We are a consumer brand selling radio-control aircraft, cars and small robot kits, made for us under contract.
We need a slim micro digital servo to move control surfaces, steering links and light joints.

1. Volume: 200,000 a year.
2. At 6 V: stall torque 0.47 N m, and 60° in 0.10 s with no load.
3. Working torque 0.16 N m in intermittent moves, which is 1.6 kg on a 10 mm horn. The side pull of that horn also acts on the servo, including at stall.
4. Travel of 180°, set by pulses of 1 to 2 ms every 20 ms. A wrong signal must not let the servo wreck itself.
5. Free play at the output under 2°.
6. It drops into a frame cut-out of 23.6 × 9.4 mm, with a slot for the lead at the output's end. It may reach 20 mm below the frame's top face and 15 mm above it. In thin wings it lies on its side, so no part may be wider than 9.4 mm.
7. Two fixings 28.5 mm apart, centred on the cut-out, with our rubber grommets for a 3.9 mm hole in 1.7 mm plate. The output axis is on the centre line, 7.65 mm in from the nearer fixing.
8. It takes our existing horns: 15-tooth spline, 3.9 mm across, M2 screw.
9. Mass 8.5 g at most, without lead and plug.
10. Supply 4.8 to 6 V from the receiver, at most 2 A. Lead of at least 170 mm, with a three-way socket at 2.54 mm for 0.64 mm square pins.
11. A surface jammed for a minute must not burn it out.
12. Outdoor use in dry weather.

## Design

## What the output asks of a very small motor

Stall torque and speed set the drive. A 7 × 12 mm coreless motor runs at 31,000 rpm and stalls at 3.3 mN m and 1.8 A. Lead and bridge resistance cut that to about 1.7 A and 3.1 mN m. For 60° in 0.10 s the output turns at 100 rpm, so the reduction is about 300:1.

I choose 301:1. With an estimated 52% efficiency, stall is 3.1 × 301 × 0.52 = 485 mN m. At 4.8 V it falls to about 0.39 N m.

The load cases are:

- Stall: 0.47 N m, with 47 N of side pull from a 10 mm horn.
- Working: 0.16 N m and 16 N.
- The output driven into its end stop at stall.

## Folding 301:1 into a 9 mm case

| Choice | Taken | Alternative | Why it loses |
|---|---|---|---|
| Stages | Five: 9:35, 10:35, 12:33, 10:35, 10:23 | Four | With 2.3:1 kept last, the others need 5.1:1 each. The largest wheel in 9.4 mm has 37 teeth, so its pinion has 7 and a 1.06 mm root, on a 1.03 mm bore |
| Axes | Gears alternate on two shared pins | Four pins in line | 4.4 + 3 × 4.5 + 4.95 = 22.85 mm from motor to output; about 14 mm is free |
| Gears | Case-hardened steel | Brass | Roots see an estimated 550 to 780 MPa in the last three stages, beyond brass |
| Angle sensor | Potentiometer on the output | Magnet and chip | The shaft ends about 4 mm above the board, and the motor's magnet is close by; a 220° track already covers the travel |
| Lugs | On the top cover | On the body | The ball bearings' load would cross a screwed seam to reach the frame |

Sharing pins brings the motor 13.85 mm from the output. The motor stands upright at the far end. The last pinion rises beside the output wheel, so only a narrow side boss is needed over it.

## Teeth and pins at stall

The last wheel has a 3.45 mm pitch radius: 470 / 3.45 = 136 N at the teeth. It is module 0.3 with a 3 mm face. A 10-tooth pinion at module 0.2 would have a 1.66 mm root on a 1.53 mm bore, almost no wall; at module 0.3 the wall is 0.48 mm. The second gear shares that pin, so its module 0.2 pinion has 12 teeth.

Pin A carries the last pinion. Its tangential loads bend it by about 215 N mm, and a 1.5 mm pin has a section modulus of 0.331 mm³, so it sees 650 MPa. A 1 mm pin would see about 2,200 MPa. Pin B is loaded less and is 1 mm.

Play in the last mesh reaches the horn in full, while earlier play is divided by the ratio after it. Backlash is therefore 0.02 and 0.03 mm in the last two meshes and 0.035 to 0.04 mm in the fast ones.

## Holding the output in a narrow turret

Two 4 × 7 × 2 mm ball bearings sit one on the other above the output wheel, and a 2 mm bronze bush below. The mesh pushes with 136 / cos 20° = 145 N, 10.8 mm above the bush's middle. A single bearing, on a 13.55 mm span, would take 115 N, and about 180 N with the horn's pull. Its static rating is about 115 N, so it would be overloaded at stall.

A larger one doesn't fit: in the 8.95 mm turret, scalloped to pass two screws, an 8 mm ring would leave about 0.2 mm of wall. The 7 mm rings leave 0.7 mm there and 0.9 mm elsewhere. The pair's middle is 14.55 mm above the bush's, and the horn pulls at 19.8 mm, so at stall the two carry (145 × 10.8 + 47 × 19.8) / 14.55 = 172 N against 2 × 115 = 230 N. That is 86 N each if they share it evenly, and neither may take more than two thirds. How evenly they share it depends on the play in each and has still to be worked out. The second bearing makes the servo 2 mm taller.

## Stopping before the sensor does

A rib down the output's stem swings in a well in the body and meets a flat face 95° each side of centre. Along the face, contact runs from a lever of 2.0 mm to 3.3 mm, and it is 3 mm deep. At stall that is 470 / 2.65 = 177 N on 3.9 mm², or 45 MPa. Glass-filled nylon bears about 110 MPa. The commanded travel ends 5° earlier.

## Pieces and how they are made

| Piece | Material | Process | What it asks of the shape |
|---|---|---|---|
| Body | PA6-GF30 | Injection moulding | 0.8 mm walls, 0.6° draft |
| Top cover | PA6-GF30 | Injection moulding, screw holes drilled | The 0.45 mm skins beside the holes are thin to fill round cores |
| Bottom cover | PA6 | Injection moulding | 0.65 mm walls, as it carries little load |
| Output gear | 16MnCr5 | Metal injection moulding; necked, tapped, case hardened, ground, nickel plated | Teeth, spline and stop rib in one piece |
| Four compound gears, motor pinion | 16MnCr5 | Metal injection moulding, bores sized, case hardened | 0.02 to 0.03 mm of play in the bores, which are hardened at size |
| Label | PET | Die cut | 0.1 mm film in a recess |
| Control board | FR4 | Etched, placed, reflowed | 18.8 × 7.5 mm, four layers |

At 200,000 a year moulds suit the gears. A hob would need room to run out beside each wheel, where the pinion starts directly on the wheel's face.

Motor, potentiometer, bearings, bush, ground pins, M1 × 8 thread-forming screws and the plug with its lead are bought.

## Board and lead

The board lies under the motor, whose two tags are soldered straight into it. Three looped wires reach the potentiometer and let the board be lifted once the motor's tags are unsoldered. The 190 mm ribbon leaves at the lower seam through a 0.9 mm high notch, which squeezes its 1.1 mm cores to take a light tug.

After a second of stall the controller is to cut the mean current to 0.2 A. If the winding does not smooth the pulses, it heats by at most 0.2 × 1.7 × 3.3 = 1.1 W, against 9.5 W at full stall.

## Building from both sides

1. Press pins and bush into the body. Bond the pinion to the motor and glue the motor in from below; a pip under the gear deck enters a hole in its face and sets the tags' polarity.
2. Stack the greased gears from the first to the fourth, then the output with its bearings.
3. Press on the top cover and drive four screws.
4. Turn the servo over. Press the potentiometer's rotor onto the shaft's D, let the shaft centre its case, then glue the case.
5. Solder the board's three wires to the potentiometer, fit the board, solder the motor, and close the bottom cover with four screws.
6. Test, then apply the label.

The board can be reached by its owner. Changing a gear means drawing the output out of the pressed rotor, so that is a workshop repair.

## Check against the brief

| Need | Verdict |
|---|---|
| 1 Volume | To be tested: processes suit it, mould output is not yet proven |
| 2 Stall torque | To be tested: the drive gives a calculated 0.485 N m, and the two bearings together see up to 172 N against 230 N; how evenly they share it is still to be worked out |
| 2 Speed | To be tested: 0.097 s from the motor's free speed, before train friction, which may slow it by only 3%. That loss has still to be worked out; if it is larger, the motor must be faster, as a lower ratio would cost stall torque |
| 3 Working load | To be tested: the bearings have a factor of about 3.9 if they share evenly, and 1.8 if one took it all; motor heating sets the duty |
| 4 Travel and stops | Room for the travel met: 190° between stops. The controller's scaling to 180° and impact on the stops to be tested |
| 5 Play | To be tested: estimated 1.8° |
| 6 Room | Depth met: 17.4 mm below the frame face. Height not shown: the spline ends 14.6 mm above the lugs' underside, and the grommets' lower flanges lift the lugs off the frame. That leaves 0.4 mm for the flanges, so I ask the buyer how thick they are; if thicker, the lugs must move up the top cover. The case is 23.45 × 9.25 mm at the widest, which leaves only 0.07 mm a side in the cut-out, so moulding tolerance and the nylon's swelling in damp air must be worked out, and the fit of moulded cases is to be tested |
| 7 Fixings | Met in size; lug stress at stall, estimated at up to 64 MPa, to be tested |
| 8 Horns | Met in size: 15 teeth, 3.9 mm across, M2 |
| 9 Mass | Missed: case 2.6 + output and bearings 2.6 + gears and pins 1.5 + motor 2.1 + bare board and sensor 0.4 + screws and label 0.4 = 9.6 g, before the board's parts; saving that much would thin gears or walls that carry the stall load, so I ask the buyer: is 10 g acceptable? |
| 10 Supply, lead | Lead met at 190 mm, socket met with three ways at 2.54 mm for 0.64 mm pins; stall current, about 1.7 A, to be tested. Reversing at full speed would draw about 2 × 1.7 = 3.4 A against 2 A, so the controller is to short the motor to a stop before driving it back: the braking current stays in the bridge, and the supply then gives the 1.7 A of a start from rest. This makes reversals slightly slower, and is to be tested too |
| 11 Jam | To be tested: it rests on the controller's program, still to be written; there is no fuse. Before release the winding's temperature must be calculated for a second at 9.5 W and then a minute at 1.1 W |
| 12 Dry use | To be tested: greased but unsealed, with a gap of about 0.1 mm round the shaft; it is not waterproof |

design.py (build123d, millimetres) builds the pieces and their assembly, and ends with product, the parts list, where each made piece names the folder of its shop programs. Its other words: bodies: what moves as one, the first standing still; joins: how the copies of a body hold; joints: a tree, each at 0 in the pose drawn; stops: copies that meet at the end of a range; couples: gears, screws, belts and cables; cables: drawn only; order: each copy with the way it comes from, and how far; show: about six seconds of the product at work; yearly: how many are made in a year; spec: the ratings, loads, sizes and flows of such a product; drives: what moves each axis; tools: tool points with their payload.

FILE: design.py
"""Slim micro digital RC servo: coreless motor, five steel spur stages, 15-tooth splined output, potentiometer feedback."""

import math

from build123d import *


# ---- Case. x runs from the output to the motor; the sizes across hold at the upper seam.
CASE_L, CASE_W, CASE_R = 23.2, 9.0, 0.9
BOTTOM_H, BODY_H, TOP_H = 4.4, 12.0, 5.7
WALL, TRAY_WALL = 0.8, 0.65  # the glass-filled body and top cover, and the unloaded bottom cover
DRAFT = 0.6
SLOPE = math.tan(math.radians(DRAFT))
BODY_FLARE = BODY_H * SLOPE
EDGE_R = 0.2
FLOOR_R = 0.2
LEAD_IN, FINE_LEAD = 0.3, 0.15  # where walls are too thin for the first, both parts of a fit have the second
SLIP = 0.05  # play a side at lips, pegs and glued seats
UNIT_PLAY = 0.03  # a side, between the parts of a bought unit

# ---- Case screws, four from above and four from below
SCREW_X, SCREW_Y = 10.55, 3.45
SCREW_D, SCREW_PITCH = 1.0, 0.25
SCREW_L = 8.0
HEAD_D, HEAD_H, HEAD_SEAT = 1.85, 0.7, 0.4
HEAD_R, CROSS_L, CROSS_W, CROSS_DEPTH = 0.25, 1.5, 0.35, 0.5
CLEAR_D, PILOT_D, PILOT_SPARE = 1.1, 0.8, 0.6
BOSS_R = 1.0
PEG = 0.9  # square pegs that locate the bottom cover
PEG_X = [BOSS_R + SLIP + PEG / 2 - SCREW_X, 4.4]  # one pair against the screw bosses, one short of the motor
LIP_FROM, LIP_GAP, LIP_H = 8.6, 3.0, 1.0  # corner lips that locate the top cover and pass the torque to it
CORNERS = [(sx, sy) for sx in (-1, 1) for sy in (-1, 1)]
SCREWS = [(sx * SCREW_X, sy * SCREW_Y) for sx, sy in CORNERS]
LOW_SEAM = HEAD_H - HEAD_SEAT + BOTTOM_H  # the servo stands on its lower screw heads
SEAM = LOW_SEAM + BODY_H

# ---- Top cover; heights from here on are above the upper seam
LUG_SPAN, LUG_W, LUG_T, LUG_Z, LUG_R, LUG_EDGE = 32.0, 8.1, 1.7, 0.7, 0.5, 0.1
LUG_PITCH, LUG_HOLE, LUG_SLOT = 28.5, 3.9, 2.3
TURRET_D, SIDE_BOSS_D, SHOULDER_Z, SHOULDER_R, BLEND_R = 8.95, 5.7, 11.3, 0.3, 0.4
SCALLOP_R = 1.0
CAP_D, TAIL_W, CAP_Z = 7.9, 2.7, 12.2
SHAFT_HOLE = 4.2
LABEL_X, LABEL_L, LABEL_W, LABEL_R, LABEL_T, LABEL_GAP = 5.1, 6.6, 6.8, 0.4, 0.1, 0.1
MARK_X, MARK_D, MARK_PIP = 9.3, 1.2, 0.5
ROOF_Z = TOP_H - LABEL_T - WALL
TURRET_BORE, SIDE_BORE = 7.65, 4.2

# ---- Gear train: (module, pinion teeth, wheel teeth, wheel's face width), from the motor to the output
STAGES = [(0.2, 9, 35, 0.5), (0.2, 10, 35, 0.5), (0.2, 12, 33, 0.8), (0.2, 10, 35, 1.8), (0.3, 10, 23, 3.0)]
PRESSURE_ANGLE, SHIFT, TOPPING = 20, 0.4, 0.05  # in modules: pinions are shifted out and topped for a wider tip land, wheels shifted in
# Backlash comes off the wheels' teeth. It is wide in the fast stages, and close in the last two, which set the play at the horn;
# the output wheel's has room for its nickel. The moulds are tuned until each distance between neighbouring seats is within 0.015.
BACKLASH = [0.04, 0.04, 0.035, 0.02, 0.03]
CENTRES = [module * (pinion + wheel) / 2 for module, pinion, wheel, _ in STAGES]
RATIOS = [wheel / pinion for _, pinion, wheel, _ in STAGES]  # 301:1 in all
OUTPUT_X = -6.6
PIN_A_X = OUTPUT_X + CENTRES[4]
PIN_B_X = PIN_A_X + CENTRES[3]
MOTOR_X = PIN_B_X + CENTRES[0]
PIN_A_D, PIN_A_L, PIN_B_D, PIN_B_L = 1.5, 16.0, 1.0, 10.0
PIN_PLAY = 0.03  # of the gears' bores, which are hardened at size, on the ground pins
PRESS, PIN_FLOAT = 0.01, 0.15  # pins and ball bearings in the case, light enough for glass-filled nylon; blind sockets shut the pins in, with end room
WHEEL_GAP, COLLAR_H = 0.25, 0.1
WHEEL_ROOM = 7.6  # the side walls are hollowed to this round the largest wheels
END_FLOAT = 0.15  # of each stack of two gears
END_PLAY = END_FLOAT / 3  # at each thrust face of a stack
DECK_Z, PAD_H = -0.8, 0.05  # the body's gear deck
WHEEL_Z = [DECK_Z + PAD_H + END_PLAY + WHEEL_GAP * k + sum(stage[3] for stage in STAGES[:k]) for k in range(4)]
GEAR_X = [PIN_B_X, PIN_A_X, PIN_B_X, PIN_A_X]
SPINDLE_X = [MOTOR_X, *GEAR_X, OUTPUT_X]
GEAR_PIN = [PIN_B_D, PIN_A_D, PIN_B_D, PIN_A_D]
PAD_A_D, PAD_B_D, PAD_A_FLAT = PIN_A_D + 2 * WALL, PIN_B_D + 2 * WALL, 0.4  # thrust pads and bosses round the gear pins
PIN_B_BOSS_Z = WHEEL_Z[3] + STAGES[3][3] + COLLAR_H + END_PLAY
SOCKET_SKIN = 0.3  # over pin B, under the label

# ---- Output
BEARING_BORE, BEARING_D, BEARING_W = 4.0, 7.0, 2.0  # MR74 ball bearing; two sit one on the other, as one would be overloaded at stall
INNER_RING_D, OUTER_RING_D = 4.9, 6.1
BEARING_PRESS, RING_CHAMFER = 0.005, 0.1  # k5 seat
COLLAR_D = 4.8  # shoulder for the inner ring
OUTPUT_Z = WHEEL_Z[3] + STAGES[3][3] + WHEEL_GAP  # underside of the output wheel
BEARING_Z = OUTPUT_Z + STAGES[4][3] + WHEEL_GAP
PIN_A_BOSS_Z = OUTPUT_Z + STAGES[4][3] + COLLAR_H + END_PLAY
GEAR_TOP = [WHEEL_Z[2], WHEEL_Z[3], PIN_B_BOSS_Z, PIN_A_BOSS_Z]
PIN_A_TOP, PIN_B_TOP = CAP_Z - WALL - PIN_FLOAT, TOP_H - LABEL_T - SOCKET_SKIN - PIN_FLOAT
SPLINE_TEETH, SPLINE_D, SPLINE_ROOT, SPLINE_L, SPLINE_CHAMFER = 15, 3.9, 3.45, 1.8, 0.15  # 15T micro servo horn
PIN_A_FOOT, PIN_B_FOOT = PIN_A_TOP - PIN_A_L, PIN_B_TOP - PIN_B_L
SPLINE_TOP = CAP_Z + 3.1
NECK_D = 3.4
HORN_THREAD, HORN_PITCH, HORN_CHAMFER, HORN_DEPTH, HORN_DRILL_DEPTH = 2.0, 0.4, 0.05, 4.0, 5.2  # M2 horn screw
STEM_D, RECESS_D, RECESS_H = 2.4, 4.3, 1.5  # the wheel is cored from below, round the stem
TAB_R, TAB_W, TAB_H, WELL_GAP = 3.45, 1.6, 3.0, 0.15  # the stop tab is a rib down the stem, whose end swings in a well of the deck
TAB_Z = DECK_Z - TAB_H
OUTPUT_FLOAT = 0.1  # the ball bearings locate the output; a hard push on the horn sets it down on the bush
WELL_R, WELL_Z = TAB_R + WELL_GAP, TAB_Z - OUTPUT_FLOAT
STOP_WALL = 1.3  # behind the well's two stop faces, where it is thickest
BUSH_BORE, BUSH_D, BUSH_L, BUSH_CHAMFER = 2.0, 4.0, 3.0, 0.2  # sintered bronze bush in the well's floor
BUSH_PRESS, LEDGE_HOLE = 0.04, 3.4
BUSH_Z = WELL_Z - BUSH_L
JOURNAL_PLAY = 0.015  # a quarter of what the potentiometer's rotor can follow, so that the bush takes all side load
DRIVE_D, DRIVE_FLAT, DRIVE_DEPTH, DRIVE_PRESS = 1.6, 1.3, 1.9, 0.03  # D-shaped coupling, pressed into the potentiometer's rotor
TRAVEL = 95  # to each stop; the pulse commands 90 of it

# ---- Motor, potentiometer, board
MOTOR_D, MOTOR_L, MOTOR_SHAFT, MOTOR_NOSE_D, MOTOR_NOSE_L = 7.0, 12.0, 0.8, 2.5, 0.5
MOTOR_Z = DECK_Z - WALL
NOSE_PLAY, MOTOR_PLAY = 0.01, 0.01  # of the nose, which is the motor's pilot, and of the shaft in it
PIP_X, PIP_D, PIP_H = 2.3, 0.8, 0.4  # one pip under the deck enters a hole in the motor's face, and so clocks its tags to the board
MOTOR_SEAT, MOTOR_TAG_Y, TAG_D = 5.0, 2.0, 0.5
CRADLE_BEVEL = 2.1  # the cradle's corners run out inside the ribs of the side walls
PINION_L, PINION_FLAT, PINION_PLAY, PINION_LEAD = 0.9, 0.7, 0.02, 0.1  # it is bonded on a flat of the motor's shaft, down to the flat's end
PINION_Z = WHEEL_Z[0] - END_FLOAT
POT_D, POT_H, POT_FLOOR, POT_HOLE, POT_ROTOR_D, POT_KEY_W, POT_KEY_L = 7.0, 2.2, 0.4, 2.6, 3.2, 1.6, 0.6
POT_TAG_X, POT_TAG_PITCH, POT_TAG_L = 2.4, 1.5, 1.0
ROTOR_FLOAT = 0.15  # end play of the rotor on its wiper spring, more than the output's
POT_PLAY, POT_SEAT = 0.1, 1.4  # a side, filled with adhesive once the shaft has centred it; the depth of the ribs round it
POT_Z = BUSH_Z - WALL
BOARD_L, BOARD_W, BOARD_T, BOARD_R = 18.8, 7.5, 0.8, 0.5
MOTOR_GAP, BOARD_PLAY = 0.15, 0.05  # over the board and over its ledges
BOARD_Z = MOTOR_Z - MOTOR_L - MOTOR_GAP  # its upper face; the bridge stands on it, the other parts hang below
LEAD_PAD_X, POT_PAD_X, PAD_PITCH, WIRE_HOLE = -8.0, -5.4, 1.5, 0.7
BOARD_HOLES = {
    "lead": [(LEAD_PAD_X, k * PAD_PITCH) for k in (-1, 0, 1)],
    "pot": [(POT_PAD_X, k * PAD_PITCH) for k in (-1, 0, 1)],
    "motor": [(MOTOR_X, k * MOTOR_TAG_Y) for k in (-1, 1)],
}

# ---- Lead and plug: three ways at 2.54 mm for 0.64 mm square pins
CORE_D = 1.1
NOTCH_W, NOTCH_H, EXIT_ANGLE = 4.2, 0.9, 25  # the notch pinches the insulation; the coiled lead leaves it aslant
POT_WIRE_D, POT_LOOP_X, POT_LOOP_Z, POT_LOOP_R = 0.5, 0.5, 1.6, 1.7
PLUG_L, PLUG_W, PLUG_T, PLUG_PITCH, PLUG_R = 14.0, 7.9, 2.4, 2.54, 0.4
GRIP_L, GRIP_T = 5.0, 2.9
LATCH_FROM, LATCH_TO, WINDOW_TO, LATCH_W, PLUG_WALL = 5.3, 8.3, 10.6, 1.3, 0.35
WINDOW_RIB = 0.5
CAVITY, PIN_HOLE, PLUG_NOSE = 1.7, 0.9, 0.7
CONTACT_FROM, CONTACT_W, CONTACT_SHEET = 2.0, 1.3, 0.2
PLUG_AT = Pos(7.4, -8.6, 2.25) * Rot(0, 0, 4.5) * Rot(0, 9, 0) * Rot(5, 0, 0)
LEAD_LEAN = [35, 15]  # the ribbon leaves the notch flat and twists upright
# The red core's way from the notch, twice round the case and down to the plug; white lies above it, black below.
LEAD_WAY = [
    (-13.9, -3.1, 5.7), (-13.0, -6.1, 7.6), (-8.2, -8.7, 9.1), (-0.4, -10.4, 10.7), (7.2, -9.8, 11.8), (12.5, -5.7, 12.0), (13.8, -0.5, 12.0), (11.8, 5.5, 11.8),
    (6.0, 7.2, 11.2), (-6.0, 7.2, 10.0), (-11.6, 5.6, 9.5), (-13.6, 0.8, 9.6), (-13.7, -5.0, 10.8), (-8.5, -9.2, 12.5), (-0.4, -9.8, 14.1), (8.2, -8.7, 15.2),
    (12.9, -4.9, 15.4), (14.2, 0.0, 15.4), (12.0, 5.5, 15.2), (6.0, 7.2, 14.7), (-6.0, 7.2, 13.6), (-11.6, 5.6, 13.2), (-14.0, 1.0, 13.8), (-13.8, -4.4, 14.7),
    (-9.2, -7.4, 13.3), (-2.8, -6.6, 10.4), (2.5, -7.2, 7.6),
]

UP = (Align.CENTER, Align.CENTER, Align.MIN)
DOWN = (Align.CENTER, Align.CENTER, Align.MAX)


def level(z):
    return Plane.XY.offset(z)


def polar(radius, angle):
    return radius * math.cos(angle), radius * math.sin(angle)


def tip_diameter(module, teeth, shift):
    return module * (teeth + 2 + 2 * shift)


def root_diameter(module, teeth, shift):
    return module * (teeth - 2.5 + 2 * shift)


def gear_outline(module, teeth, shift, thinning=0.0, topping=0.0, phase=0.0, full_round=False):
    """Involute teeth with round roots; a full round is tangent to both flanks. At phase 0 a tooth points along +x."""
    alpha = math.radians(PRESSURE_ANGLE)
    base = module * teeth / 2 * math.cos(alpha)
    tip, root = tip_diameter(module, teeth, shift - topping) / 2, root_diameter(module, teeth, shift) / 2

    def half(radius):
        roll = math.acos(min(1, base / radius))
        return (math.pi / 2 + 2 * shift * math.tan(alpha) - thinning / module) / teeth + math.tan(alpha) - alpha - math.tan(roll) + roll

    gap = math.pi / teeth - half(base)
    foot = root * math.cos(gap) / (1 - math.sin(gap)) if full_round else root + 0.25 * module
    start = max(base, foot)
    radii = [start + (tip - start) * k / 4 for k in range(5)]
    pitch = 2 * math.pi / teeth
    with BuildSketch(mode=Mode.PRIVATE) as outline:
        with BuildLine():
            for k in range(teeth):
                middle = (k + phase) * pitch
                for side in (-1, 1):
                    Spline([polar(r, middle + side * half(r)) for r in radii])
                    if foot < base:
                        Line(polar(foot, middle + side * half(base)), polar(base, middle + side * half(base)))
                ThreePointArc(polar(tip, middle - half(tip)), polar(tip, middle), polar(tip, middle + half(tip)))
                ThreePointArc(polar(foot, middle + half(start)), polar(root, middle + pitch / 2), polar(foot, middle + pitch - half(start)))
        make_face()
    return outline.sketch


def wheel_outline(stage):
    module, _, teeth, _ = STAGES[stage]
    return gear_outline(module, teeth, -SHIFT, thinning=BACKLASH[stage], full_round=True)


def pinion_outline(stage):
    """In mesh with the stage's wheel, which has a tooth along +x."""
    module, teeth, wheel, _ = STAGES[stage]
    on_the_far_side = wheel if SPINDLE_X[stage + 1] > SPINDLE_X[stage] else teeth
    return gear_outline(module, teeth, SHIFT, topping=TOPPING, phase=0 if on_the_far_side % 2 else 0.5)


def d_outline(d, across):
    """A round with a flat on its +x side."""
    with BuildSketch(mode=Mode.PRIVATE) as outline:
        Circle(d / 2)
        with Locations((across - d / 2, 0)):
            Rectangle(d, d, align=(Align.MIN, Align.CENTER), mode=Mode.SUBTRACT)
    return outline.sketch


def spline_outline():
    """Round-bottomed grooves."""
    groove = (SPLINE_D - SPLINE_ROOT) / 2
    with BuildSketch(mode=Mode.PRIVATE) as outline:
        Circle(SPLINE_D / 2)
        with PolarLocations(SPLINE_ROOT / 2 + groove, SPLINE_TEETH):
            Circle(groove, mode=Mode.SUBTRACT)
    return outline.sketch


def stem_outline(z):
    """The output's stem with its stop tab, at this height above the wheel's underside."""
    grow = z * SLOPE
    with BuildSketch(mode=Mode.PRIVATE) as outline:
        Circle(TAB_R + grow)
        Rectangle(2 * TAB_R, TAB_W + 2 * grow, align=(Align.MAX, Align.CENTER), mode=Mode.INTERSECT)
        Circle(STEM_D / 2 + grow)
    return outline.sketch


def case_outline(flare=0.0):
    with BuildSketch(mode=Mode.PRIVATE) as outline:
        RectangleRounded(CASE_L + 2 * flare, CASE_W + 2 * flare, CASE_R + flare)
    return outline.sketch


def corner_blocks(radius):
    """The four corners, each out from a round of this radius about its screw."""
    size = 4 * radius
    with BuildSketch(mode=Mode.PRIVATE) as blocks:
        with Locations([(sx * (SCREW_X + radius), sy * (SCREW_Y + radius)) for sx, sy in CORNERS]):
            RectangleRounded(size, size, radius)
    return blocks.sketch


def room_outline(flare=0.0, wall=WALL):
    """The inside of the case, between its walls and screw bosses."""
    with BuildSketch(mode=Mode.PRIVATE) as room:
        Rectangle(CASE_L - 2 * (wall - flare), CASE_W - 2 * (wall - flare))
        add(corner_blocks(BOSS_R), mode=Mode.SUBTRACT)
    return room.sketch


def lip_outline(slip=0.0):
    """A lip round each screw boss, clear of the stop tab."""
    with BuildSketch(mode=Mode.PRIVATE) as lips:
        Rectangle(CASE_L - 2 * (WALL + slip), CASE_W - 2 * (WALL + slip))
        with Locations(SCREWS):
            Circle(BOSS_R + slip, mode=Mode.SUBTRACT)
        Rectangle(2 * LIP_FROM, CASE_W, mode=Mode.SUBTRACT)
        Rectangle(CASE_L, LIP_GAP, mode=Mode.SUBTRACT)
        with Locations((OUTPUT_X, 0), (-OUTPUT_X, 0)):
            Circle(WELL_R + SLIP, mode=Mode.SUBTRACT)
    return lips.sketch


def well_outline():
    """What the stop tab sweeps, and the bush's way in, at the well's mouth; the tab's flanks land flat on the two straight faces."""
    past = math.radians(TRAVEL - 90)
    apex = (TAB_W / 2 - (OUTPUT_Z - DECK_Z) * SLOPE) / math.cos(past)
    run, rise = polar(2 * WELL_R, math.pi / 2 - past)
    with BuildSketch(mode=Mode.PRIVATE) as well:
        Circle(WELL_R)
        Polygon((apex, 0), (apex + run, -rise), (2 * WELL_R, 0), (apex + run, rise), align=None, mode=Mode.SUBTRACT)
        Circle(BUSH_D / 2 + WELL_GAP)
    return well.sketch


def tapered(sketch, wide, narrow):
    """The sketch as a solid that narrows by the draft from the one height to the other."""
    way = (0, 0, math.copysign(1, narrow - wide))
    with BuildPart(mode=Mode.PRIVATE) as solid:
        for face in sketch.faces():
            with BuildPart() as prism:
                extrude(at_level(face, wide), abs(narrow - wide), dir=way)
                draft(prism.faces().filter_by(lambda f: f.bounding_box().size.Z > 1e-4), Plane((0, 0, wide), z_dir=way), DRAFT)
    return solid.part


def drafted(sketch, wide, narrow, radius=FLOOR_R):
    """Tapered, and rounded at its narrow end."""
    with BuildPart(mode=Mode.PRIVATE) as solid:
        add(tapered(sketch, wide, narrow))
        fillet(edges_at(solid, narrow), radius)
    return solid.part


def peg_outline(flare=0.0, into_wall=0.0, grow=0.0):
    """Four pegs along the side walls; into_wall widens them into the walls and the screw bosses."""
    y = CASE_W / 2 - TRAY_WALL + flare - SLIP - (PEG - into_wall) / 2
    with BuildSketch(mode=Mode.PRIVATE) as pegs:
        with Locations([(x - into_wall / 2, side * y) for x in PEG_X for side in (-1, 1)]):
            RectangleRounded(PEG + into_wall + 2 * grow, PEG + into_wall + 2 * grow, FLOOR_R + grow)
    return pegs.sketch


def at_level(sketch, z):
    return sketch.moved(Pos(0, 0, z))


def edges_at(part, z):
    return part.edges().filter_by_position(Axis.Z, z - 1e-4, z + 1e-4).filter_by(lambda e: e.bounding_box().size.Z < 1e-4)


def make_top_cover(drilled=True):
    """Origin: middle of the upper seam."""
    with BuildPart() as cover:
        extrude(case_outline(), LUG_Z)
        extrude(at_level(case_outline(), LUG_Z), TOP_H - LUG_Z, taper=DRAFT)
        fillet(edges_at(cover, TOP_H), EDGE_R)
        # turret over the output wheel, blended into the side boss over the last pinion
        with BuildSketch(mode=Mode.PRIVATE) as towers:
            with Locations((OUTPUT_X, 0)):
                Circle(TURRET_D / 2)
            with Locations((PIN_A_X, 0)):
                Circle(SIDE_BOSS_D / 2)
            fillet(towers.vertices().filter_by(lambda v: abs(v.Y) > 1e-4), BLEND_R)
        add(drafted(towers.sketch, LUG_Z, SHOULDER_Z, SHOULDER_R))
        # scallops in the turret that let the two screws beside it pass
        with Locations([(x, y, TOP_H) for x, y in SCREWS if x < 0]):
            Cone(SCALLOP_R, SCALLOP_R + (SHOULDER_Z - TOP_H) * SLOPE, SHOULDER_Z - TOP_H, align=UP, mode=Mode.SUBTRACT)
        # keyhole cap over the bearings and the end of pin A
        with BuildSketch(level(SHOULDER_Z - WALL)) as keyhole:
            with Locations((OUTPUT_X, 0)):
                Circle(CAP_D / 2)
            with Locations(((OUTPUT_X + PIN_A_X) / 2, 0)):
                SlotCenterToCenter(PIN_A_X - OUTPUT_X, TAIL_W)
            fillet(keyhole.vertices().filter_by(lambda v: abs(abs(v.Y) - TAIL_W / 2) < 1e-4 and v.X < PIN_A_X - 0.1), EDGE_R)
        extrude(amount=CAP_Z - SHOULDER_Z + WALL)
        fillet(edges_at(cover, CAP_Z), EDGE_R)
        # mounting lugs with open holes for rubber grommets
        with BuildSketch(level(LUG_Z)):
            RectangleRounded(LUG_SPAN, LUG_W, LUG_R)
            Rectangle(CASE_L - 2 * CASE_R, CASE_W, mode=Mode.SUBTRACT)
            with GridLocations(LUG_PITCH, 0, 2, 1):
                Circle(LUG_HOLE / 2, mode=Mode.SUBTRACT)
            with GridLocations(LUG_SPAN, 0, 2, 1):
                Rectangle(LUG_SPAN - LUG_PITCH, LUG_SLOT, mode=Mode.SUBTRACT)
        extrude(amount=LUG_T)
        fillet(edges_at(cover, LUG_Z + LUG_T).filter_by(lambda e: abs(e.center().X) > CASE_L / 2 + LUG_EDGE), LUG_EDGE)
        # label recess, round moulding mark, seats for the screw heads
        with BuildSketch(level(TOP_H)):
            with Locations((LABEL_X, 0)):
                RectangleRounded(LABEL_L + 2 * LABEL_GAP, LABEL_W + 2 * LABEL_GAP, LABEL_R + LABEL_GAP)
            with Locations((MARK_X, 0)):
                Circle(MARK_D / 2)
                Circle(MARK_PIP / 2, mode=Mode.SUBTRACT)
        extrude(amount=-LABEL_T, mode=Mode.SUBTRACT)
        extrude(at_level(corner_blocks(HEAD_D / 2 + 0.05), TOP_H), -HEAD_SEAT, mode=Mode.SUBTRACT)
        # gear room
        add(drafted(room_outline(), 0, ROOF_Z), mode=Mode.SUBTRACT)
        for x, d, height in ((OUTPUT_X, TURRET_BORE, PIN_A_BOSS_Z), (PIN_A_X, SIDE_BORE, PIN_A_BOSS_Z), (PIN_A_X, WHEEL_ROOM, PIN_B_BOSS_Z + WHEEL_GAP)):
            with Locations((x, 0, 0)):
                Cone(d / 2, d / 2 - height * SLOPE, height, align=UP, mode=Mode.SUBTRACT)
        # bearing seat in the turret's full wall, under the cap; the cap is cored over the inner ring
        seat = (BEARING_D - PRESS) / 2
        with Locations((OUTPUT_X, 0, PIN_A_BOSS_Z)):
            Cylinder(seat, BEARING_Z + 2 * BEARING_W - PIN_A_BOSS_Z, align=UP, mode=Mode.SUBTRACT)
            Cone(seat + LEAD_IN - RING_CHAMFER, seat, LEAD_IN - RING_CHAMFER, align=UP, mode=Mode.SUBTRACT)
            Cylinder(OUTER_RING_D / 2 - 0.2, CAP_Z - WALL - PIN_A_BOSS_Z, align=UP, mode=Mode.SUBTRACT)
            Cylinder(SHAFT_HOLE / 2, CAP_Z, align=UP, mode=Mode.SUBTRACT)
        # sockets for the upper ends of the gear pins; the cover finds pin A and the bearings almost at once, then pin B, then the lips
        with Locations((PIN_B_X, 0, PIN_B_BOSS_Z)):
            Cylinder(PAD_B_D / 2, ROOF_Z - PIN_B_BOSS_Z, align=UP)
        for x, d, mouth, end in ((PIN_A_X, PIN_A_D, PIN_A_BOSS_Z, PIN_A_TOP), (PIN_B_X, PIN_B_D, PIN_B_BOSS_Z, PIN_B_TOP)):
            socket = (d - PRESS) / 2
            with Locations((x, 0, mouth)):
                Cylinder(socket, end - mouth + PIN_FLOAT, align=UP, mode=Mode.SUBTRACT)
                Cone(socket + FINE_LEAD, socket, FINE_LEAD, align=UP, mode=Mode.SUBTRACT)
        # screw holes; glass-filled nylon doesn't fill the skins round cores, so they are drilled
        if drilled:
            with Locations(SCREWS):
                Cylinder(CLEAR_D / 2, TOP_H, align=UP, mode=Mode.SUBTRACT)
    return cover.part


def make_body():
    """Origin: middle of the upper seam."""
    under, well_under = MOTOR_Z, WELL_Z - WALL
    pot_mouth, motor_mouth = POT_Z - POT_SEAT, MOTOR_Z - MOTOR_SEAT
    end, side = (CASE_L - WALL) / 2, (CASE_W - WALL) / 2
    bush_boss = BUSH_D / 2 + WELL_GAP + WALL
    with BuildPart() as body:
        extrude(at_level(case_outline(BODY_FLARE), -BODY_H), BODY_H, taper=DRAFT)
        extrude(room_outline(), DECK_Z, mode=Mode.SUBTRACT)
        with Locations((PIN_A_X, 0), (PIN_B_X, 0)):
            Cylinder(WHEEL_ROOM / 2, -DECK_Z, align=DOWN, mode=Mode.SUBTRACT)
        add(drafted(room_outline(BODY_FLARE), -BODY_H, under), mode=Mode.SUBTRACT)
        # cradle of the motor: a cross wall round the can's inner half
        back, horn = MOTOR_X - MOTOR_D / 2 - WALL, MOTOR_X + WALL
        with BuildSketch(level(under)):
            Polygon((back, CRADLE_BEVEL - side), (back + CRADLE_BEVEL, -side), (horn, -side), (horn, side), (back + CRADLE_BEVEL, side), (back, side - CRADLE_BEVEL), align=None)
        extrude(amount=under - motor_mouth, dir=(0, 0, -1), taper=DRAFT)
        # shell of the well: its floor, and the cross wall behind the stop faces; beyond that wall the deck is hollow underneath
        with BuildSketch(level(under)):
            with Locations((-end, 0)):
                Rectangle(end + OUTPUT_X + TAB_W / 2 + STOP_WALL, 2 * side, align=(Align.MIN, Align.CENTER))
        extrude(amount=under - well_under, dir=(0, 0, -1), taper=DRAFT)
        # bosses of the bush and the gear pins; a rib ties pin A's to the bush's
        for x, r, foot in ((OUTPUT_X, bush_boss, POT_Z), (PIN_A_X, PAD_A_D / 2, PIN_A_FOOT - WALL), (PIN_B_X, PAD_B_D / 2, PIN_B_FOOT - WALL)):
            with Locations((x, 0, under)):
                Cone(r - (under - foot) * SLOPE, r, under - foot, align=DOWN)
        with BuildSketch(level(under)):
            with Locations(((OUTPUT_X + PIN_A_X) / 2, 0)):
                Rectangle(PIN_A_X - OUTPUT_X, STOP_WALL)
        extrude(amount=under - PIN_A_FOOT + WALL, dir=(0, 0, -1), taper=DRAFT)
        # ribs from the bush's boss to the walls; they end round the potentiometer, and the two on the end wall take its key between them
        with BuildSketch(level(well_under)):
            with Locations((OUTPUT_X, 0)):
                Rectangle(WALL, 2 * side)
            with Locations([(-end, k * (POT_KEY_W + WALL + SLIP) / 2) for k in (-1, 1)]):
                Rectangle(end + OUTPUT_X - BUSH_D / 2, WALL, align=(Align.MIN, Align.CENTER))
        extrude(amount=well_under - pot_mouth, dir=(0, 0, -1), taper=DRAFT)
        # lips that enter the top cover
        extrude(at_level(lip_outline(), DECK_Z), -DECK_Z)
        extrude(lip_outline(SLIP), LIP_H)
        chamfer(edges_at(body, LIP_H), FINE_LEAD)
        # pockets of the motor and the potentiometer
        for x, r, mouth, floor in ((MOTOR_X, MOTOR_D / 2 + SLIP, motor_mouth, MOTOR_Z), (OUTPUT_X, POT_D / 2 + POT_PLAY, pot_mouth, POT_Z)):
            bore = r + (floor - mouth) * SLOPE
            with Locations((x, 0, mouth)):
                Cone(bore, r, floor - mouth, align=UP, mode=Mode.SUBTRACT)
            with BuildPart(mode=Mode.SUBTRACT):
                with Locations((x, 0, mouth)):
                    Cone(bore + FINE_LEAD, bore - FINE_LEAD, 2 * FINE_LEAD, align=UP)
                extrude(at_level(room_outline(), mouth), 2 * FINE_LEAD, mode=Mode.INTERSECT)
        # ribs down the side walls; they end as pegs in the bottom cover, which hold the board down
        extrude(at_level(peg_outline(BODY_FLARE, 0.3, (BODY_H + under) * SLOPE), under), BODY_H + under, dir=(0, 0, -1), taper=DRAFT)
        extrude(at_level(peg_outline(BODY_FLARE), BOARD_Z), -BODY_H - BOARD_Z)
        chamfer(edges_at(body, BOARD_Z), FINE_LEAD)
        # pilot hole for the motor's nose, and the pip that clocks the motor
        nose = (MOTOR_NOSE_D + NOSE_PLAY) / 2
        with Locations((MOTOR_X, 0, MOTOR_Z)):
            Cylinder(nose, DECK_Z - MOTOR_Z, align=UP, mode=Mode.SUBTRACT)
            Cone(nose + FINE_LEAD, nose, FINE_LEAD, align=UP, mode=Mode.SUBTRACT)
        with Locations((MOTOR_X + PIP_X, 0, MOTOR_Z)):
            Cylinder(PIP_D / 2, PIP_H, align=DOWN)
        chamfer(edges_at(body, MOTOR_Z - PIP_H).filter_by(lambda e: e.length < math.pi * PIP_D + 0.01 and e.is_closed), FINE_LEAD)
        # well of the stop tab
        with BuildSketch(Plane((OUTPUT_X, 0, DECK_Z))):
            add(well_outline())
        extrude(amount=DECK_Z - WELL_Z, dir=(0, 0, -1), taper=DRAFT, mode=Mode.SUBTRACT)
        # seat of the bush, which stops on a ledge
        seat = (BUSH_D - BUSH_PRESS) / 2
        with Locations((OUTPUT_X, 0, WELL_Z)):
            Cylinder(seat, BUSH_L, align=DOWN, mode=Mode.SUBTRACT)
            Cone(seat, seat + LEAD_IN - BUSH_CHAMFER, FINE_LEAD, align=DOWN, mode=Mode.SUBTRACT)
            Cylinder(LEDGE_HOLE / 2, WELL_Z - POT_Z, align=DOWN, mode=Mode.SUBTRACT)
        # thrust pads under the two lowest gears, and the pins' holes; pad A is open toward the first wheel
        pad_a, pad_b = WHEEL_Z[1] - END_PLAY, WHEEL_Z[0] - END_PLAY
        with BuildSketch(Plane((PIN_A_X, 0, DECK_Z))):
            add(d_outline(PAD_A_D, PAD_A_D / 2 + PAD_A_FLAT))
        extrude(amount=pad_a - DECK_Z)
        with Locations((PIN_B_X, 0, DECK_Z)):
            Cylinder(PAD_B_D / 2, PAD_H, align=UP)
        for x, d, mouth, foot in ((PIN_A_X, PIN_A_D, pad_a, PIN_A_FOOT), (PIN_B_X, PIN_B_D, pad_b, PIN_B_FOOT)):
            with Locations((x, 0, mouth)):
                Cylinder((d - PRESS) / 2, mouth - foot, align=DOWN, mode=Mode.SUBTRACT)
                Cone((d - PRESS) / 2, (d - PRESS) / 2 + FINE_LEAD, FINE_LEAD, align=DOWN, mode=Mode.SUBTRACT)
        # pilot holes for the thread-forming screws
        for face, cover_h in ((Plane.XY, TOP_H), (Plane((0, 0, -BODY_H), x_dir=(1, 0, 0), z_dir=(0, 0, -1)), BOTTOM_H)):
            with Locations(face), Locations(SCREWS):
                CounterSinkHole(PILOT_D / 2, CLEAR_D / 2, SCREW_L - cover_h + HEAD_SEAT + PILOT_SPARE, 60)
    return body.part


def make_bottom_cover():
    """Origin: middle of the lower seam."""
    floor = TRAY_WALL - BOTTOM_H
    with BuildPart() as cover:
        extrude(case_outline(BODY_FLARE), BOTTOM_H, dir=(0, 0, -1), taper=DRAFT)
        fillet(edges_at(cover, -BOTTOM_H), EDGE_R)
        extrude(at_level(corner_blocks(HEAD_D / 2 + 0.05), -BOTTOM_H), HEAD_SEAT, mode=Mode.SUBTRACT)
        add(drafted(room_outline(BODY_FLARE, wall=TRAY_WALL), 0, floor), mode=Mode.SUBTRACT)
        # ledges that carry the board under the body's pegs
        extrude(at_level(peg_outline(BODY_FLARE, 0.3), floor), BODY_H + BOARD_Z - BOARD_T - BOARD_PLAY - floor)
        # notch that grips the lead
        with Locations((-CASE_L / 2, 0, 0)):
            Box(4 * TRAY_WALL, NOTCH_W, NOTCH_H, align=DOWN, mode=Mode.SUBTRACT)
        with Locations(SCREWS):
            Cylinder(CLEAR_D / 2, BOTTOM_H, align=DOWN, mode=Mode.SUBTRACT)
    return cover.part


def make_label():
    with BuildPart() as label:
        with BuildSketch():
            RectangleRounded(LABEL_L, LABEL_W, LABEL_R)
        extrude(amount=LABEL_T)
    return label.part


def output_steps():
    """The output's diameters from the lower end up: (diameter, from, to), measured from the wheel's underside."""
    wheel = tip_diameter(STAGES[4][0], STAGES[4][2], -SHIFT)
    ends = [POT_Z - DRIVE_DEPTH, BUSH_Z, TAB_Z, OUTPUT_Z, OUTPUT_Z + STAGES[4][3], BEARING_Z, CAP_Z + FINE_LEAD, SPLINE_TOP - SPLINE_L, SPLINE_TOP]
    sizes = [DRIVE_D, BUSH_BORE - JOURNAL_PLAY, STEM_D, wheel, COLLAR_D, BEARING_BORE + BEARING_PRESS, NECK_D, SPLINE_D]
    names = ["drive", "journal", "stem", "wheel", "collar", "seat", "neck", "spline"]
    return {name: (d, a - OUTPUT_Z, b - OUTPUT_Z) for name, d, a, b in zip(names, sizes, ends, ends[1:])}


def make_output_gear():
    """Wheel, shaft, stop tab and spline in one. Origin: on the axis, at the wheel's underside. Below the neck it is."""
    steps = output_steps()
    top = steps["spline"][2]
    with BuildPart() as gear:
        extrude(wheel_outline(4), steps["wheel"][2])
        with Locations((0, 0, RECESS_H)):
            Cone(RECESS_D / 2, RECESS_D / 2 - RECESS_H * SLOPE, RECESS_H, align=DOWN, mode=Mode.SUBTRACT)
        for name in ("journal", "collar", "seat", "neck", "spline"):
            d, start, end = steps[name]
            with Locations((0, 0, start)):
                Cylinder(d / 2, end - start, align=UP)
        for name, end, size in (("journal", 1, FINE_LEAD), ("seat", 2, FINE_LEAD), ("spline", 2, SPLINE_CHAMFER)):
            chamfer(edges_at(gear, steps[name][end]).sort_by(SortBy.RADIUS)[-1], size)
        # spline grooves
        with BuildSketch(level(steps["spline"][1])):
            Circle(SPLINE_D)
            add(spline_outline(), mode=Mode.SUBTRACT)
        extrude(amount=SPLINE_L, mode=Mode.SUBTRACT)
        # stem and stop tab; the tab's draft is that of the stop faces
        with BuildPart():
            add(tapered(stem_outline(RECESS_H), RECESS_H, steps["stem"][1]))
            with BuildSketch():
                Circle(2 * TAB_R)
                Circle(RECESS_D / 2 + FLOOR_R, mode=Mode.SUBTRACT)
            extrude(amount=RECESS_H, mode=Mode.SUBTRACT)
        # hole for the horn screw
        with Locations((0, 0, top)):
            CounterSinkHole(HORN_THREAD / 2, HORN_THREAD / 2 + HORN_CHAMFER, HORN_DEPTH, 90)
            Hole((HORN_THREAD - HORN_PITCH) / 2, HORN_DRILL_DEPTH)
        # D that drives the potentiometer, with a lead-in all round
        extrude(at_level(d_outline(DRIVE_D, DRIVE_FLAT), steps["drive"][1]), steps["drive"][2] - steps["drive"][1])
        chamfer(edges_at(gear, steps["drive"][1]), FINE_LEAD)
    return gear.part


def compound_gear(k):
    """The wheel of stage k under the pinion of the next, in one piece, with a thrust collar on top. Origin: the wheel's underside."""
    height = GEAR_TOP[k] - END_PLAY - WHEEL_Z[k]
    module, teeth, _, _ = STAGES[k + 1]
    bore = (GEAR_PIN[k] + PIN_PLAY) / 2
    with BuildPart() as gear:
        extrude(wheel_outline(k), STAGES[k][3])
        extrude(at_level(pinion_outline(k + 1), STAGES[k][3]), height - COLLAR_H - STAGES[k][3])
        Cylinder(root_diameter(module, teeth, SHIFT) / 2 - 0.02, height, align=UP)
        Hole(bore)
        Cone(bore + FINE_LEAD, bore, FINE_LEAD, align=UP, mode=Mode.SUBTRACT)
    return gear.part


def make_first_gear():
    return compound_gear(0)


def make_second_gear():
    return compound_gear(1)


def make_third_gear():
    return compound_gear(2)


def make_fourth_gear():
    return compound_gear(3)


def make_motor_pinion():
    bore = MOTOR_SHAFT + PINION_PLAY
    with BuildPart() as pinion:
        extrude(pinion_outline(0), PINION_L)
        extrude(d_outline(bore, PINION_FLAT + PINION_PLAY), PINION_L, mode=Mode.SUBTRACT)
        Cone(bore / 2 + PINION_LEAD, bore / 2, PINION_LEAD, align=UP, mode=Mode.SUBTRACT)
    return pinion.part


def make_control_board():
    """The bare board, parts side up; it is fitted parts side down."""
    with BuildPart() as board:
        with BuildSketch():
            RectangleRounded(BOARD_L, BOARD_W, BOARD_R)
            with Locations([hole for holes in BOARD_HOLES.values() for hole in holes]):
                Circle(WIRE_HOLE / 2, mode=Mode.SUBTRACT)
        extrude(amount=BOARD_T)
    return board.part


# ---- Bought parts


def plain_pin(d, length):
    with BuildPart() as pin:
        Cylinder(d / 2, length, align=DOWN)
        chamfer(pin.edges().filter_by(GeomType.CIRCLE), FINE_LEAD)
    return pin.part


def make_gear_pin_a():
    return plain_pin(PIN_A_D, PIN_A_L)


def make_gear_pin_b():
    return plain_pin(PIN_B_D, PIN_B_L)


def make_case_screw():
    with BuildPart() as screw:
        Cylinder(HEAD_D / 2, HEAD_H, align=UP)
        fillet(edges_at(screw, HEAD_H), HEAD_R)
        Cylinder(SCREW_D / 2, SCREW_L, align=DOWN)
        chamfer(edges_at(screw, -SCREW_L), SCREW_PITCH * 0.8)
        for plane in (Plane.XZ, Plane.YZ):
            with BuildSketch(plane):
                Polygon((-CROSS_L / 2, HEAD_H), (-CROSS_W, HEAD_H - CROSS_DEPTH), (CROSS_W, HEAD_H - CROSS_DEPTH), (CROSS_L / 2, HEAD_H), align=None)
            extrude(amount=CROSS_W / 2, both=True, mode=Mode.SUBTRACT)
    return screw.part


def make_bearing_inner_ring():
    with BuildPart() as ring:
        Cylinder(INNER_RING_D / 2, BEARING_W, align=UP)
        Hole(BEARING_BORE / 2)
    return ring.part


def make_bearing_outer_ring():
    with BuildPart() as ring:
        Cylinder(BEARING_D / 2, BEARING_W, align=UP)
        chamfer(ring.edges().filter_by(GeomType.CIRCLE), RING_CHAMFER)
        Hole(OUTER_RING_D / 2)
        with Locations((0, 0, BEARING_W / 2)):
            Cylinder(OUTER_RING_D / 2, BEARING_W / 2)
        Hole(INNER_RING_D / 2 + UNIT_PLAY)
    return ring.part


def make_output_bush():
    with BuildPart() as bush:
        Cylinder(BUSH_D / 2, BUSH_L, align=UP)
        chamfer(bush.edges().filter_by(GeomType.CIRCLE), BUSH_CHAMFER)
        Hole(BUSH_BORE / 2)
        chamfer(bush.edges().filter_by(GeomType.CIRCLE).group_by(SortBy.RADIUS)[0], FINE_LEAD)
    return bush.part


def make_motor_can():
    """Origin: middle of the front face, which has one locating hole. Two solder tags stand out of the rear cap, plus on the +y side."""
    with BuildPart() as can:
        Cylinder(MOTOR_D / 2, MOTOR_L, align=DOWN)
        fillet(can.edges().filter_by(GeomType.CIRCLE), 0.3)
        Cylinder(MOTOR_NOSE_D / 2, MOTOR_NOSE_L, align=UP)
        chamfer(edges_at(can, MOTOR_NOSE_L), FINE_LEAD)
        with Locations((PIP_X, 0)):
            Cylinder((PIP_D + SLIP) / 2, PIP_H + FINE_LEAD, align=DOWN, mode=Mode.SUBTRACT)
        with Locations((0, 0, MOTOR_NOSE_L)):
            Cylinder((MOTOR_SHAFT + MOTOR_PLAY) / 2, MOTOR_L - 1, align=DOWN, mode=Mode.SUBTRACT)
        with Locations([(0, k * MOTOR_TAG_Y, -MOTOR_L) for k in (-1, 1)]):
            Cylinder(TAG_D / 2, BOARD_T + 0.5, align=DOWN)
    return can.part


def make_motor_shaft():
    top = PINION_Z + PINION_L - MOTOR_Z
    with BuildPart() as shaft:
        with Locations((0, 0, top)):
            Cylinder(MOTOR_SHAFT / 2, MOTOR_L - 0.3, align=DOWN)
        chamfer(edges_at(shaft, top), FINE_LEAD)
        with Locations((PINION_FLAT - MOTOR_SHAFT / 2, 0, top)):
            Box(MOTOR_SHAFT, MOTOR_SHAFT, PINION_L - PINION_LEAD, align=(Align.MIN, Align.CENTER, Align.MAX), mode=Mode.SUBTRACT)
    return shaft.part


def make_potentiometer_case():
    """Origin: middle of the upper face. A key on its rim, three solder tags below."""
    with BuildPart() as case:
        Cylinder(POT_D / 2, POT_H, align=DOWN)
        chamfer(edges_at(case, 0), FINE_LEAD)
        with Locations((-POT_D / 2, 0, -0.4)):
            Box(2 * POT_KEY_L, POT_KEY_W, POT_H - 0.4, align=DOWN)
        Cylinder(POT_ROTOR_D / 2 + UNIT_PLAY, POT_H - POT_FLOOR, align=DOWN, mode=Mode.SUBTRACT)
        Hole(POT_HOLE / 2)
        with Locations([(POT_TAG_X, k * POT_TAG_PITCH, -POT_H) for k in (-1, 0, 1)]):
            Box(0.3, 0.8, POT_TAG_L, align=DOWN)
    return case.part


def make_potentiometer_rotor():
    with BuildPart() as rotor:
        with Locations((0, 0, -UNIT_PLAY)):
            Cylinder(POT_ROTOR_D / 2, POT_H - POT_FLOOR - UNIT_PLAY - ROTOR_FLOAT, align=DOWN)
        extrude(d_outline(DRIVE_D - DRIVE_PRESS, DRIVE_FLAT - DRIVE_PRESS), -POT_H, mode=Mode.SUBTRACT)
        chamfer(rotor.faces().sort_by(Axis.Z)[-1].inner_wires()[0].edges(), LEAD_IN)
    return rotor.part


def way_z(k):
    """Height of the plug's way k: -1 ground, 0 supply, 1 signal."""
    return PLUG_W / 2 + k * PLUG_PITCH


def make_plug_housing():
    """Origin: rear lower corner of the window face; it points along +x."""
    corner = (Align.MIN, Align.MIN, Align.MIN)
    along = (Align.MIN, Align.CENTER, Align.CENTER)
    on_face = (Align.MIN, Align.MIN, Align.CENTER)
    with BuildPart() as plug:
        Box(PLUG_L, PLUG_T, PLUG_W, align=corner)
        fillet(plug.edges().filter_by(Axis.Y).group_by(Axis.X)[-1], PLUG_R)
        Box(GRIP_L, GRIP_T, PLUG_W, align=corner)
        for k in (-1, 0, 1):
            with Locations((0, PLUG_T / 2, way_z(k))):
                Box(PLUG_L - PLUG_NOSE, CAVITY, CAVITY, align=along, mode=Mode.SUBTRACT)
                Box(PLUG_L, PIN_HOLE, PIN_HOLE, align=along, mode=Mode.SUBTRACT)
            with BuildSketch(Plane.YZ.offset(PLUG_L)):
                with Locations((PLUG_T / 2, way_z(k))):
                    Rectangle(CAVITY, CAVITY)
            extrude(amount=-(CAVITY - PIN_HOLE) / 2, taper=45, mode=Mode.SUBTRACT)
        # window with a latch over each contact
        with Locations((LATCH_FROM, 0, PLUG_W / 2)):
            Box(WINDOW_TO - LATCH_FROM, 2 * PLUG_WALL, PLUG_W - 2 * PLUG_WALL, align=on_face, mode=Mode.SUBTRACT)
        with Locations([(LATCH_FROM, 0, way_z(k)) for k in (-1, 0, 1)]):
            Box(LATCH_TO - LATCH_FROM, PLUG_WALL, LATCH_W, align=on_face)
        # ribs between the three contacts' windows
        with Locations([(LATCH_TO, 0, way_z(k)) for k in (-0.5, 0.5)]):
            Box(WINDOW_TO - LATCH_TO, 2 * PLUG_WALL, WINDOW_RIB, align=on_face)
    return plug.part


def make_socket_contact():
    """Origin: on its axis, level with the housing's rear face."""
    along = (Align.MIN, Align.CENTER, Align.CENTER)
    end = PLUG_L - PLUG_NOSE
    with BuildPart() as contact:
        with Locations((CONTACT_FROM, 0, 0)):
            Box(end - CONTACT_FROM, CONTACT_W, CONTACT_W, align=along)
        # the lance that the latch catches
        with Locations((LATCH_TO, -CONTACT_W / 2, 0)):
            Box(WINDOW_TO - LATCH_TO - 0.2, 2 * PLUG_WALL, PIN_HOLE, align=along)
        with Locations((LATCH_TO, 0, 0)):
            Box(end - LATCH_TO, CONTACT_W - 3 * CONTACT_SHEET, CONTACT_W - 3 * CONTACT_SHEET, align=along, mode=Mode.SUBTRACT)
    return contact.part


def lead_core(k):
    """Core k of the ribbon (-1 ground, 0 supply, 1 signal), from its hole in the board to the crimp of its contact."""
    notch_z, end_wall = LOW_SEAM - NOTCH_H / 2, TRAY_WALL / 2 - CASE_L / 2 - BODY_FLARE
    middle = [Vector(end_wall, 0, notch_z), *map(Vector, LEAD_WAY), (PLUG_AT * Pos(0, PLUG_T / 2, way_z(0))).position]
    ahead = PLUG_AT.x_axis.direction
    out = Vector(*polar(1, math.radians(180 + EXIT_ANGLE)))
    pad, notch = Vector(LEAD_PAD_X, k * PAD_PITCH, SEAM + BOARD_Z + CORE_D / 2), middle[0] + Vector(0, k * CORE_D / abs(out.X), 0)
    chord = (notch - pad).normalized()
    way = [(pad, chord * (2 * chord.dot(out)) - out), (notch, out)]
    for n, (before, here, after) in enumerate(zip(middle, middle[1:], middle[2:])):
        heading = ((here - before).normalized() + (after - here).normalized()).normalized()
        upright = (Vector(0, 0, 1) - heading * heading.Z).normalized()
        lean = math.radians(LEAD_LEAN[n]) if n < len(LEAD_LEAN) else 0
        way.append((here + (upright * math.cos(lean) + heading.cross(upright) * math.sin(lean)) * (k * CORE_D), heading))
    way += [((PLUG_AT * Pos(x, PLUG_T / 2, way_z(k))).position, ahead) for x in (0, CONTACT_FROM)]
    return [["case", list(point), list(heading)] for point, heading in way]


def potentiometer_wire(k):
    """From tag k to its hole in the board, in a loop that lets the board be lifted out."""
    tag, hole, y = SEAM + POT_Z - POT_H - POT_TAG_L / 2, SEAM + BOARD_Z, k * PAD_PITCH
    low = hole + POT_LOOP_Z
    way = [(OUTPUT_X + POT_TAG_X, tag, 1, 0), (POT_LOOP_X, low + 2 * POT_LOOP_R, 1, 0), (POT_LOOP_X + POT_LOOP_R, low + POT_LOOP_R, 0, -1), (POT_LOOP_X, low, -1, 0),
           (POT_PAD_X + POT_LOOP_Z, low, -1, 0), (POT_PAD_X, hole, 0, -1)]
    return [["case", [x, y, z], [dx, 0, dz]] for x, z, dx, dz in way]


def on_axis(x, z):
    return Location((x, 0, SEAM + z))

if __name__ == "__main__":
    screw, contact = make_case_screw(), make_socket_contact()
    inner_ring, outer_ring = make_bearing_inner_ring(), make_bearing_outer_ring()
    assembly = Compound(children=[
        on_axis(0, 0) * make_body(),  # Body-1
        on_axis(0, 0) * make_top_cover(),  # Top cover-1
        on_axis(0, -BODY_H) * make_bottom_cover(),  # Bottom cover-1
        on_axis(LABEL_X, TOP_H - LABEL_T) * make_label(),  # Label-1
        *[Location((x, y, SEAM + TOP_H - HEAD_SEAT)) * screw for x, y in SCREWS],  # Case screw
        *[Location((x, y, HEAD_H), (180, 0, 0)) * screw for x, y in SCREWS],  # Case screw
        on_axis(OUTPUT_X, OUTPUT_Z) * make_output_gear(),  # Output gear-1
        *[on_axis(OUTPUT_X, BEARING_Z + k * BEARING_W) * inner_ring for k in (0, 1)],  # Bearing inner ring
        *[on_axis(OUTPUT_X, BEARING_Z + k * BEARING_W) * outer_ring for k in (0, 1)],  # Bearing outer ring
        on_axis(OUTPUT_X, BUSH_Z) * make_output_bush(),  # Output bush-1
        on_axis(PIN_A_X, PIN_A_TOP) * make_gear_pin_a(),  # Gear pin A-1
        on_axis(PIN_B_X, PIN_B_TOP) * make_gear_pin_b(),  # Gear pin B-1
        on_axis(GEAR_X[0], WHEEL_Z[0]) * make_first_gear(),  # First gear-1
        on_axis(GEAR_X[1], WHEEL_Z[1]) * make_second_gear(),  # Second gear-1
        on_axis(GEAR_X[2], WHEEL_Z[2]) * make_third_gear(),  # Third gear-1
        on_axis(GEAR_X[3], WHEEL_Z[3]) * make_fourth_gear(),  # Fourth gear-1
        on_axis(MOTOR_X, PINION_Z) * make_motor_pinion(),  # Motor pinion-1
        on_axis(MOTOR_X, MOTOR_Z) * make_motor_can(),  # Motor can-1
        on_axis(MOTOR_X, MOTOR_Z) * make_motor_shaft(),  # Motor shaft-1
        on_axis(OUTPUT_X, POT_Z) * make_potentiometer_case(),  # Potentiometer case-1
        on_axis(OUTPUT_X, POT_Z) * make_potentiometer_rotor(),  # Potentiometer rotor-1
        on_axis(0, BOARD_Z) * Rot(180, 0, 0) * make_control_board(),  # Control board-1
        PLUG_AT * make_plug_housing(),  # Plug housing-1
        *[PLUG_AT * Pos(0, PLUG_T / 2, way_z(k)) * contact for k in (-1, 0, 1)],  # Socket contact
    ])

CASE_RESIN, TRAY_RESIN, GEAR_STEEL = "PA6-GF30", "PA6", "case-hardening steel 16MnCr5"
BEARING = "ball bearing MR74, 4 x 7 x 2, open"
MOTOR = "coreless motor 7 x 12, shaft 0.8 with a flat, locating hole in the face, 6 V, 31000 rpm, stall 3.3 mN m at 1.8 A"
POTENTIOMETER = "potentiometer 7 mm, 5 kOhm linear, hollow D rotor, 220 deg"
PLUG = "servo plug, 3 ways at 2.54 mm, 3 A, crimped on 190 mm of 28 AWG ribbon"
SPINDLES = [("motor", MOTOR_X, "Motor pinion-1"), ("first gear", GEAR_X[0], "First gear-1"), ("second gear", GEAR_X[1], "Second gear-1"),
            ("third gear", GEAR_X[2], "Third gear-1"), ("fourth gear", GEAR_X[3], "Fourth gear-1"), ("output", OUTPUT_X, "Output gear-1")]
ABOVE, BELOW = [0, 0, 1], [0, 0, -1]

product = {
    "name": "Slim micro digital RC servo",
    "yearly": 200000,
    "pieces": {
        "Body": {"folder": "body", "material": CASE_RESIN, "finish": "#26262b plastic"},
        "Top cover": {"folder": "top_cover", "material": CASE_RESIN, "finish": "#26262b plastic"},
        "Bottom cover": {"folder": "bottom_cover", "material": TRAY_RESIN, "finish": "#26262b plastic"},
        "Label": {"folder": "label", "material": "PET", "finish": "#2e2d34 plastic"},
        "Output gear": {"folder": "output_gear", "material": GEAR_STEEL, "finish": "nickel"},
        "First gear": {"folder": "first_gear", "material": GEAR_STEEL, "finish": "steel"},
        "Second gear": {"folder": "second_gear", "material": GEAR_STEEL, "finish": "steel"},
        "Third gear": {"folder": "third_gear", "material": GEAR_STEEL, "finish": "steel"},
        "Fourth gear": {"folder": "fourth_gear", "material": GEAR_STEEL, "finish": "steel"},
        "Motor pinion": {"folder": "motor_pinion", "material": GEAR_STEEL, "finish": "steel"},
        "Control board": {"folder": "control_board", "material": "FR4", "finish": "green plastic"},
        "Case screw": {"bought": "thread-forming pan head screw 1 x 8, cross recess PH000, nickel plated", "material": "steel", "finish": "nickel", "grams": 0.055,
                       "threads": [{"male": True, "d": SCREW_D, "pitch": -SCREW_PITCH, "from": [0, 0, 0], "to": [0, 0, -SCREW_L]}]},
        "Gear pin A": {"bought": "hardened dowel pin 1.5 h6 x 16, ground, length +-0.05", "material": "bearing steel 100Cr6", "finish": "steel", "grams": 0.22},
        "Gear pin B": {"bought": "hardened dowel pin 1 h6 x 10, ground, length +-0.05", "material": "bearing steel 100Cr6", "finish": "steel", "grams": 0.06},
        "Output bush": {"bought": "sintered bronze bush 2 x 4 x 3, oil filled", "material": "sintered bronze", "finish": "bronze", "grams": 0.18},
        "Bearing inner ring": {"bought": BEARING, "material": "bearing steel 100Cr6", "finish": "steel", "grams": 0.08},
        "Bearing outer ring": {"bought": BEARING, "material": "bearing steel 100Cr6", "finish": "steel", "grams": 0.15},
        "Motor can": {"bought": MOTOR, "material": "steel, nickel plated", "finish": "nickel", "grams": 2.05},
        "Motor shaft": {"bought": MOTOR, "material": "stainless steel", "finish": "steel", "grams": 0.05},
        "Potentiometer case": {"bought": POTENTIOMETER, "material": "PBT", "finish": "#2f7d46 plastic", "grams": 0.17},
        "Potentiometer rotor": {"bought": POTENTIOMETER, "material": "acetal (POM)", "finish": "black plastic", "grams": 0.03},
        "Plug housing": {"bought": PLUG, "material": "PBT", "finish": "#26262b plastic", "grams": 0.2},
        "Socket contact": {"bought": PLUG, "material": "phosphor bronze", "finish": "gold", "grams": 0.06},
    },
    "bodies": {
        "case": ["Body-1"],
        "output": ["Output gear-1", "Bearing inner ring-1", "Bearing inner ring-2", "Potentiometer rotor-1"],
        "fourth gear": ["Fourth gear-1"],
        "third gear": ["Third gear-1"],
        "second gear": ["Second gear-1"],
        "first gear": ["First gear-1"],
        "motor": ["Motor shaft-1", "Motor pinion-1"],
    },
    "joins": [
        ["Gear pin A-1", "Body-1", "press"], ["Gear pin B-1", "Body-1", "press"], ["Output bush-1", "Body-1", "press"],
        ["Gear pin A-1", "Top cover-1", "press"], ["Gear pin B-1", "Top cover-1", "press"], ["Bearing outer ring-1", "Top cover-1", "press"], ["Bearing outer ring-2", "Top cover-1", "press"],
        ["Motor can-1", "Body-1", "glue"], ["Potentiometer case-1", "Body-1", "glue"], ["Label-1", "Top cover-1", "glue"],
        ["Motor can-1", "Control board-1", "solder"], ["Motor pinion-1", "Motor shaft-1", "glue"],
        ["Bearing inner ring-1", "Output gear-1", "press"], ["Bearing inner ring-2", "Output gear-1", "press"], ["Potentiometer rotor-1", "Output gear-1", "press"],
    ],
    "joints": [
        {"name": "output", "type": "hinge", "on": "case", "moves": "output", "at": [OUTPUT_X, 0, SEAM + BEARING_Z], "axis": ABOVE, "range": [-TRAVEL, TRAVEL]},
        *[{"name": name, "type": "hinge", "on": "case", "moves": name, "at": [x, 0, SEAM], "axis": ABOVE} for name, x, _ in SPINDLES[-2::-1]],
    ],
    "stops": [{"joint": "output", "at": end, "between": ["Output gear-1", "Body-1"]} for end in (-TRAVEL, TRAVEL)],
    "couples": [{"follows": fast[0], "drive": slow[0], "ratio": -ratio, "between": [fast[2], slow[2]]} for fast, slow, ratio in zip(SPINDLES, SPINDLES[1:], RATIOS)][::-1],
    # 3.1 mN m (after the drop in lead and bridge) x 301 x 0.52 (greased meshes and plain pins) = 0.48 N m at stall, a third of it working; 31000 rpm / 301 = 60 deg in 0.10 s
    "drives": [{"joint": "output", "by": ["Motor can-1", "Motor shaft-1"], "rated": 0.16, "peak": 0.47, "speed": 600}],
    # The payload is the working torque on a horn of 10 mm; no horn is fitted, so it stands on the axis
    "tools": [{"on": "Output gear-1", "at": [OUTPUT_X, 0, SEAM + SPLINE_TOP], "payload_kg": 1.6}],
    # Supply: 4.8 to 6 V from the receiver on the red and black cores, 10 mA at rest, 1.7 A at stall. Cutting it stops the drive.
    # Motor: H-bridge Q1 to Q4 (transistors of 5 A or more) on that supply; the motor's two tags are soldered into the board at J3.
    # 3.3 V, 5 mA: regulator U2 feeds controller U1 and the potentiometer, whose three wires end at J2.
    # Command: pulses of 1 to 2 ms on the white core, through R1 to U1. There is no brake, fan or stop button.
    # U1 is taken as programmed: it closes the position loop, shorts the motor to a stop before reversing it, and after a second of stall or heavy holding cuts the mean current to 0.2 A, chopped at 16 kHz; its program is left out
    "cables": [
        *[{"d": CORE_D, "finish": colour, "through": lead_core(k)} for k, colour in ((-1, "black plastic"), (0, "#d23a2e plastic"), (1, "white plastic"))],
        *[{"d": POT_WIRE_D, "finish": colour, "through": potentiometer_wire(k)} for k, colour in ((-1, "black plastic"), (0, "yellow plastic"), (1, "red plastic"))],
    ],
    "spec": {"grams": 8.5, "volts": 6, "watts": 10, "loads": [{"joint": "output", "newton_metres": 0.47}]},
    "order": [
        {"put": ["Body-1"]},
        {"put": ["Gear pin A-1", "Gear pin B-1", "Output bush-1"], "from": ABOVE, "travel": 12},
        {"group": "motor with pinion", "steps": [
            {"put": ["Motor can-1", "Motor shaft-1"]},
            {"put": ["Motor pinion-1"], "from": ABOVE, "travel": 3}]},
        # The motor seats only with the pip in its locating hole, which sets its tags' place and polarity.
        {"put": ["@motor with pinion"], "from": BELOW, "travel": 16},
        # Teeth, pins and well are greased as the gears go in; the grease is not drawn
        *[{"put": [copy], "from": ABOVE, "travel": 14} for _, _, copy in SPINDLES[1:5]],
        {"group": "output shaft", "steps": [
            {"put": ["Output gear-1"]},
            {"put": ["Bearing inner ring-1", "Bearing outer ring-1"], "from": ABOVE, "travel": 9},
            {"put": ["Bearing inner ring-2", "Bearing outer ring-2"], "from": ABOVE, "travel": 7}]},
        {"put": ["@output shaft"], "from": ABOVE, "travel": 22},
        {"put": ["Top cover-1"], "from": ABOVE, "travel": 16},
        {"put": [f"Case screw-{k}" for k in (1, 2, 3, 4)], "from": ABOVE, "travel": 15},
        # The servo now stands on its spline, with the D in view and the output at mid travel. A tube through the hole in the potentiometer's floor presses
        # the centred rotor onto the D; the shaft centres the case, whose key enters last, and adhesive at the four ribs fixes it where it has settled.
        {"put": ["Potentiometer case-1", "Potentiometer rotor-1"], "from": BELOW, "travel": 16},
        # The board comes with the lead and the potentiometer's wires on it; the motor's tags are soldered once it lies on the pegs.
        {"put": ["Control board-1"], "from": BELOW, "travel": 6},
        {"put": ["Plug housing-1", "Socket contact-1", "Socket contact-2", "Socket contact-3"], "from": [0, -1, 0], "travel": 10},
        {"put": ["Bottom cover-1"], "from": BELOW, "travel": 6},
        {"put": [f"Case screw-{k}" for k in (5, 6, 7, 8)], "from": BELOW, "travel": 10},
        {"put": ["Label-1"], "from": ABOVE, "travel": 10},
    ],
    "show": [{"move": {"output": 90}, "seconds": 1.2}, {"move": {"output": -90}, "seconds": 2}, {"move": {"output": 45}, "seconds": 1.4}, {"move": {"output": 0}, "seconds": 1}],
}
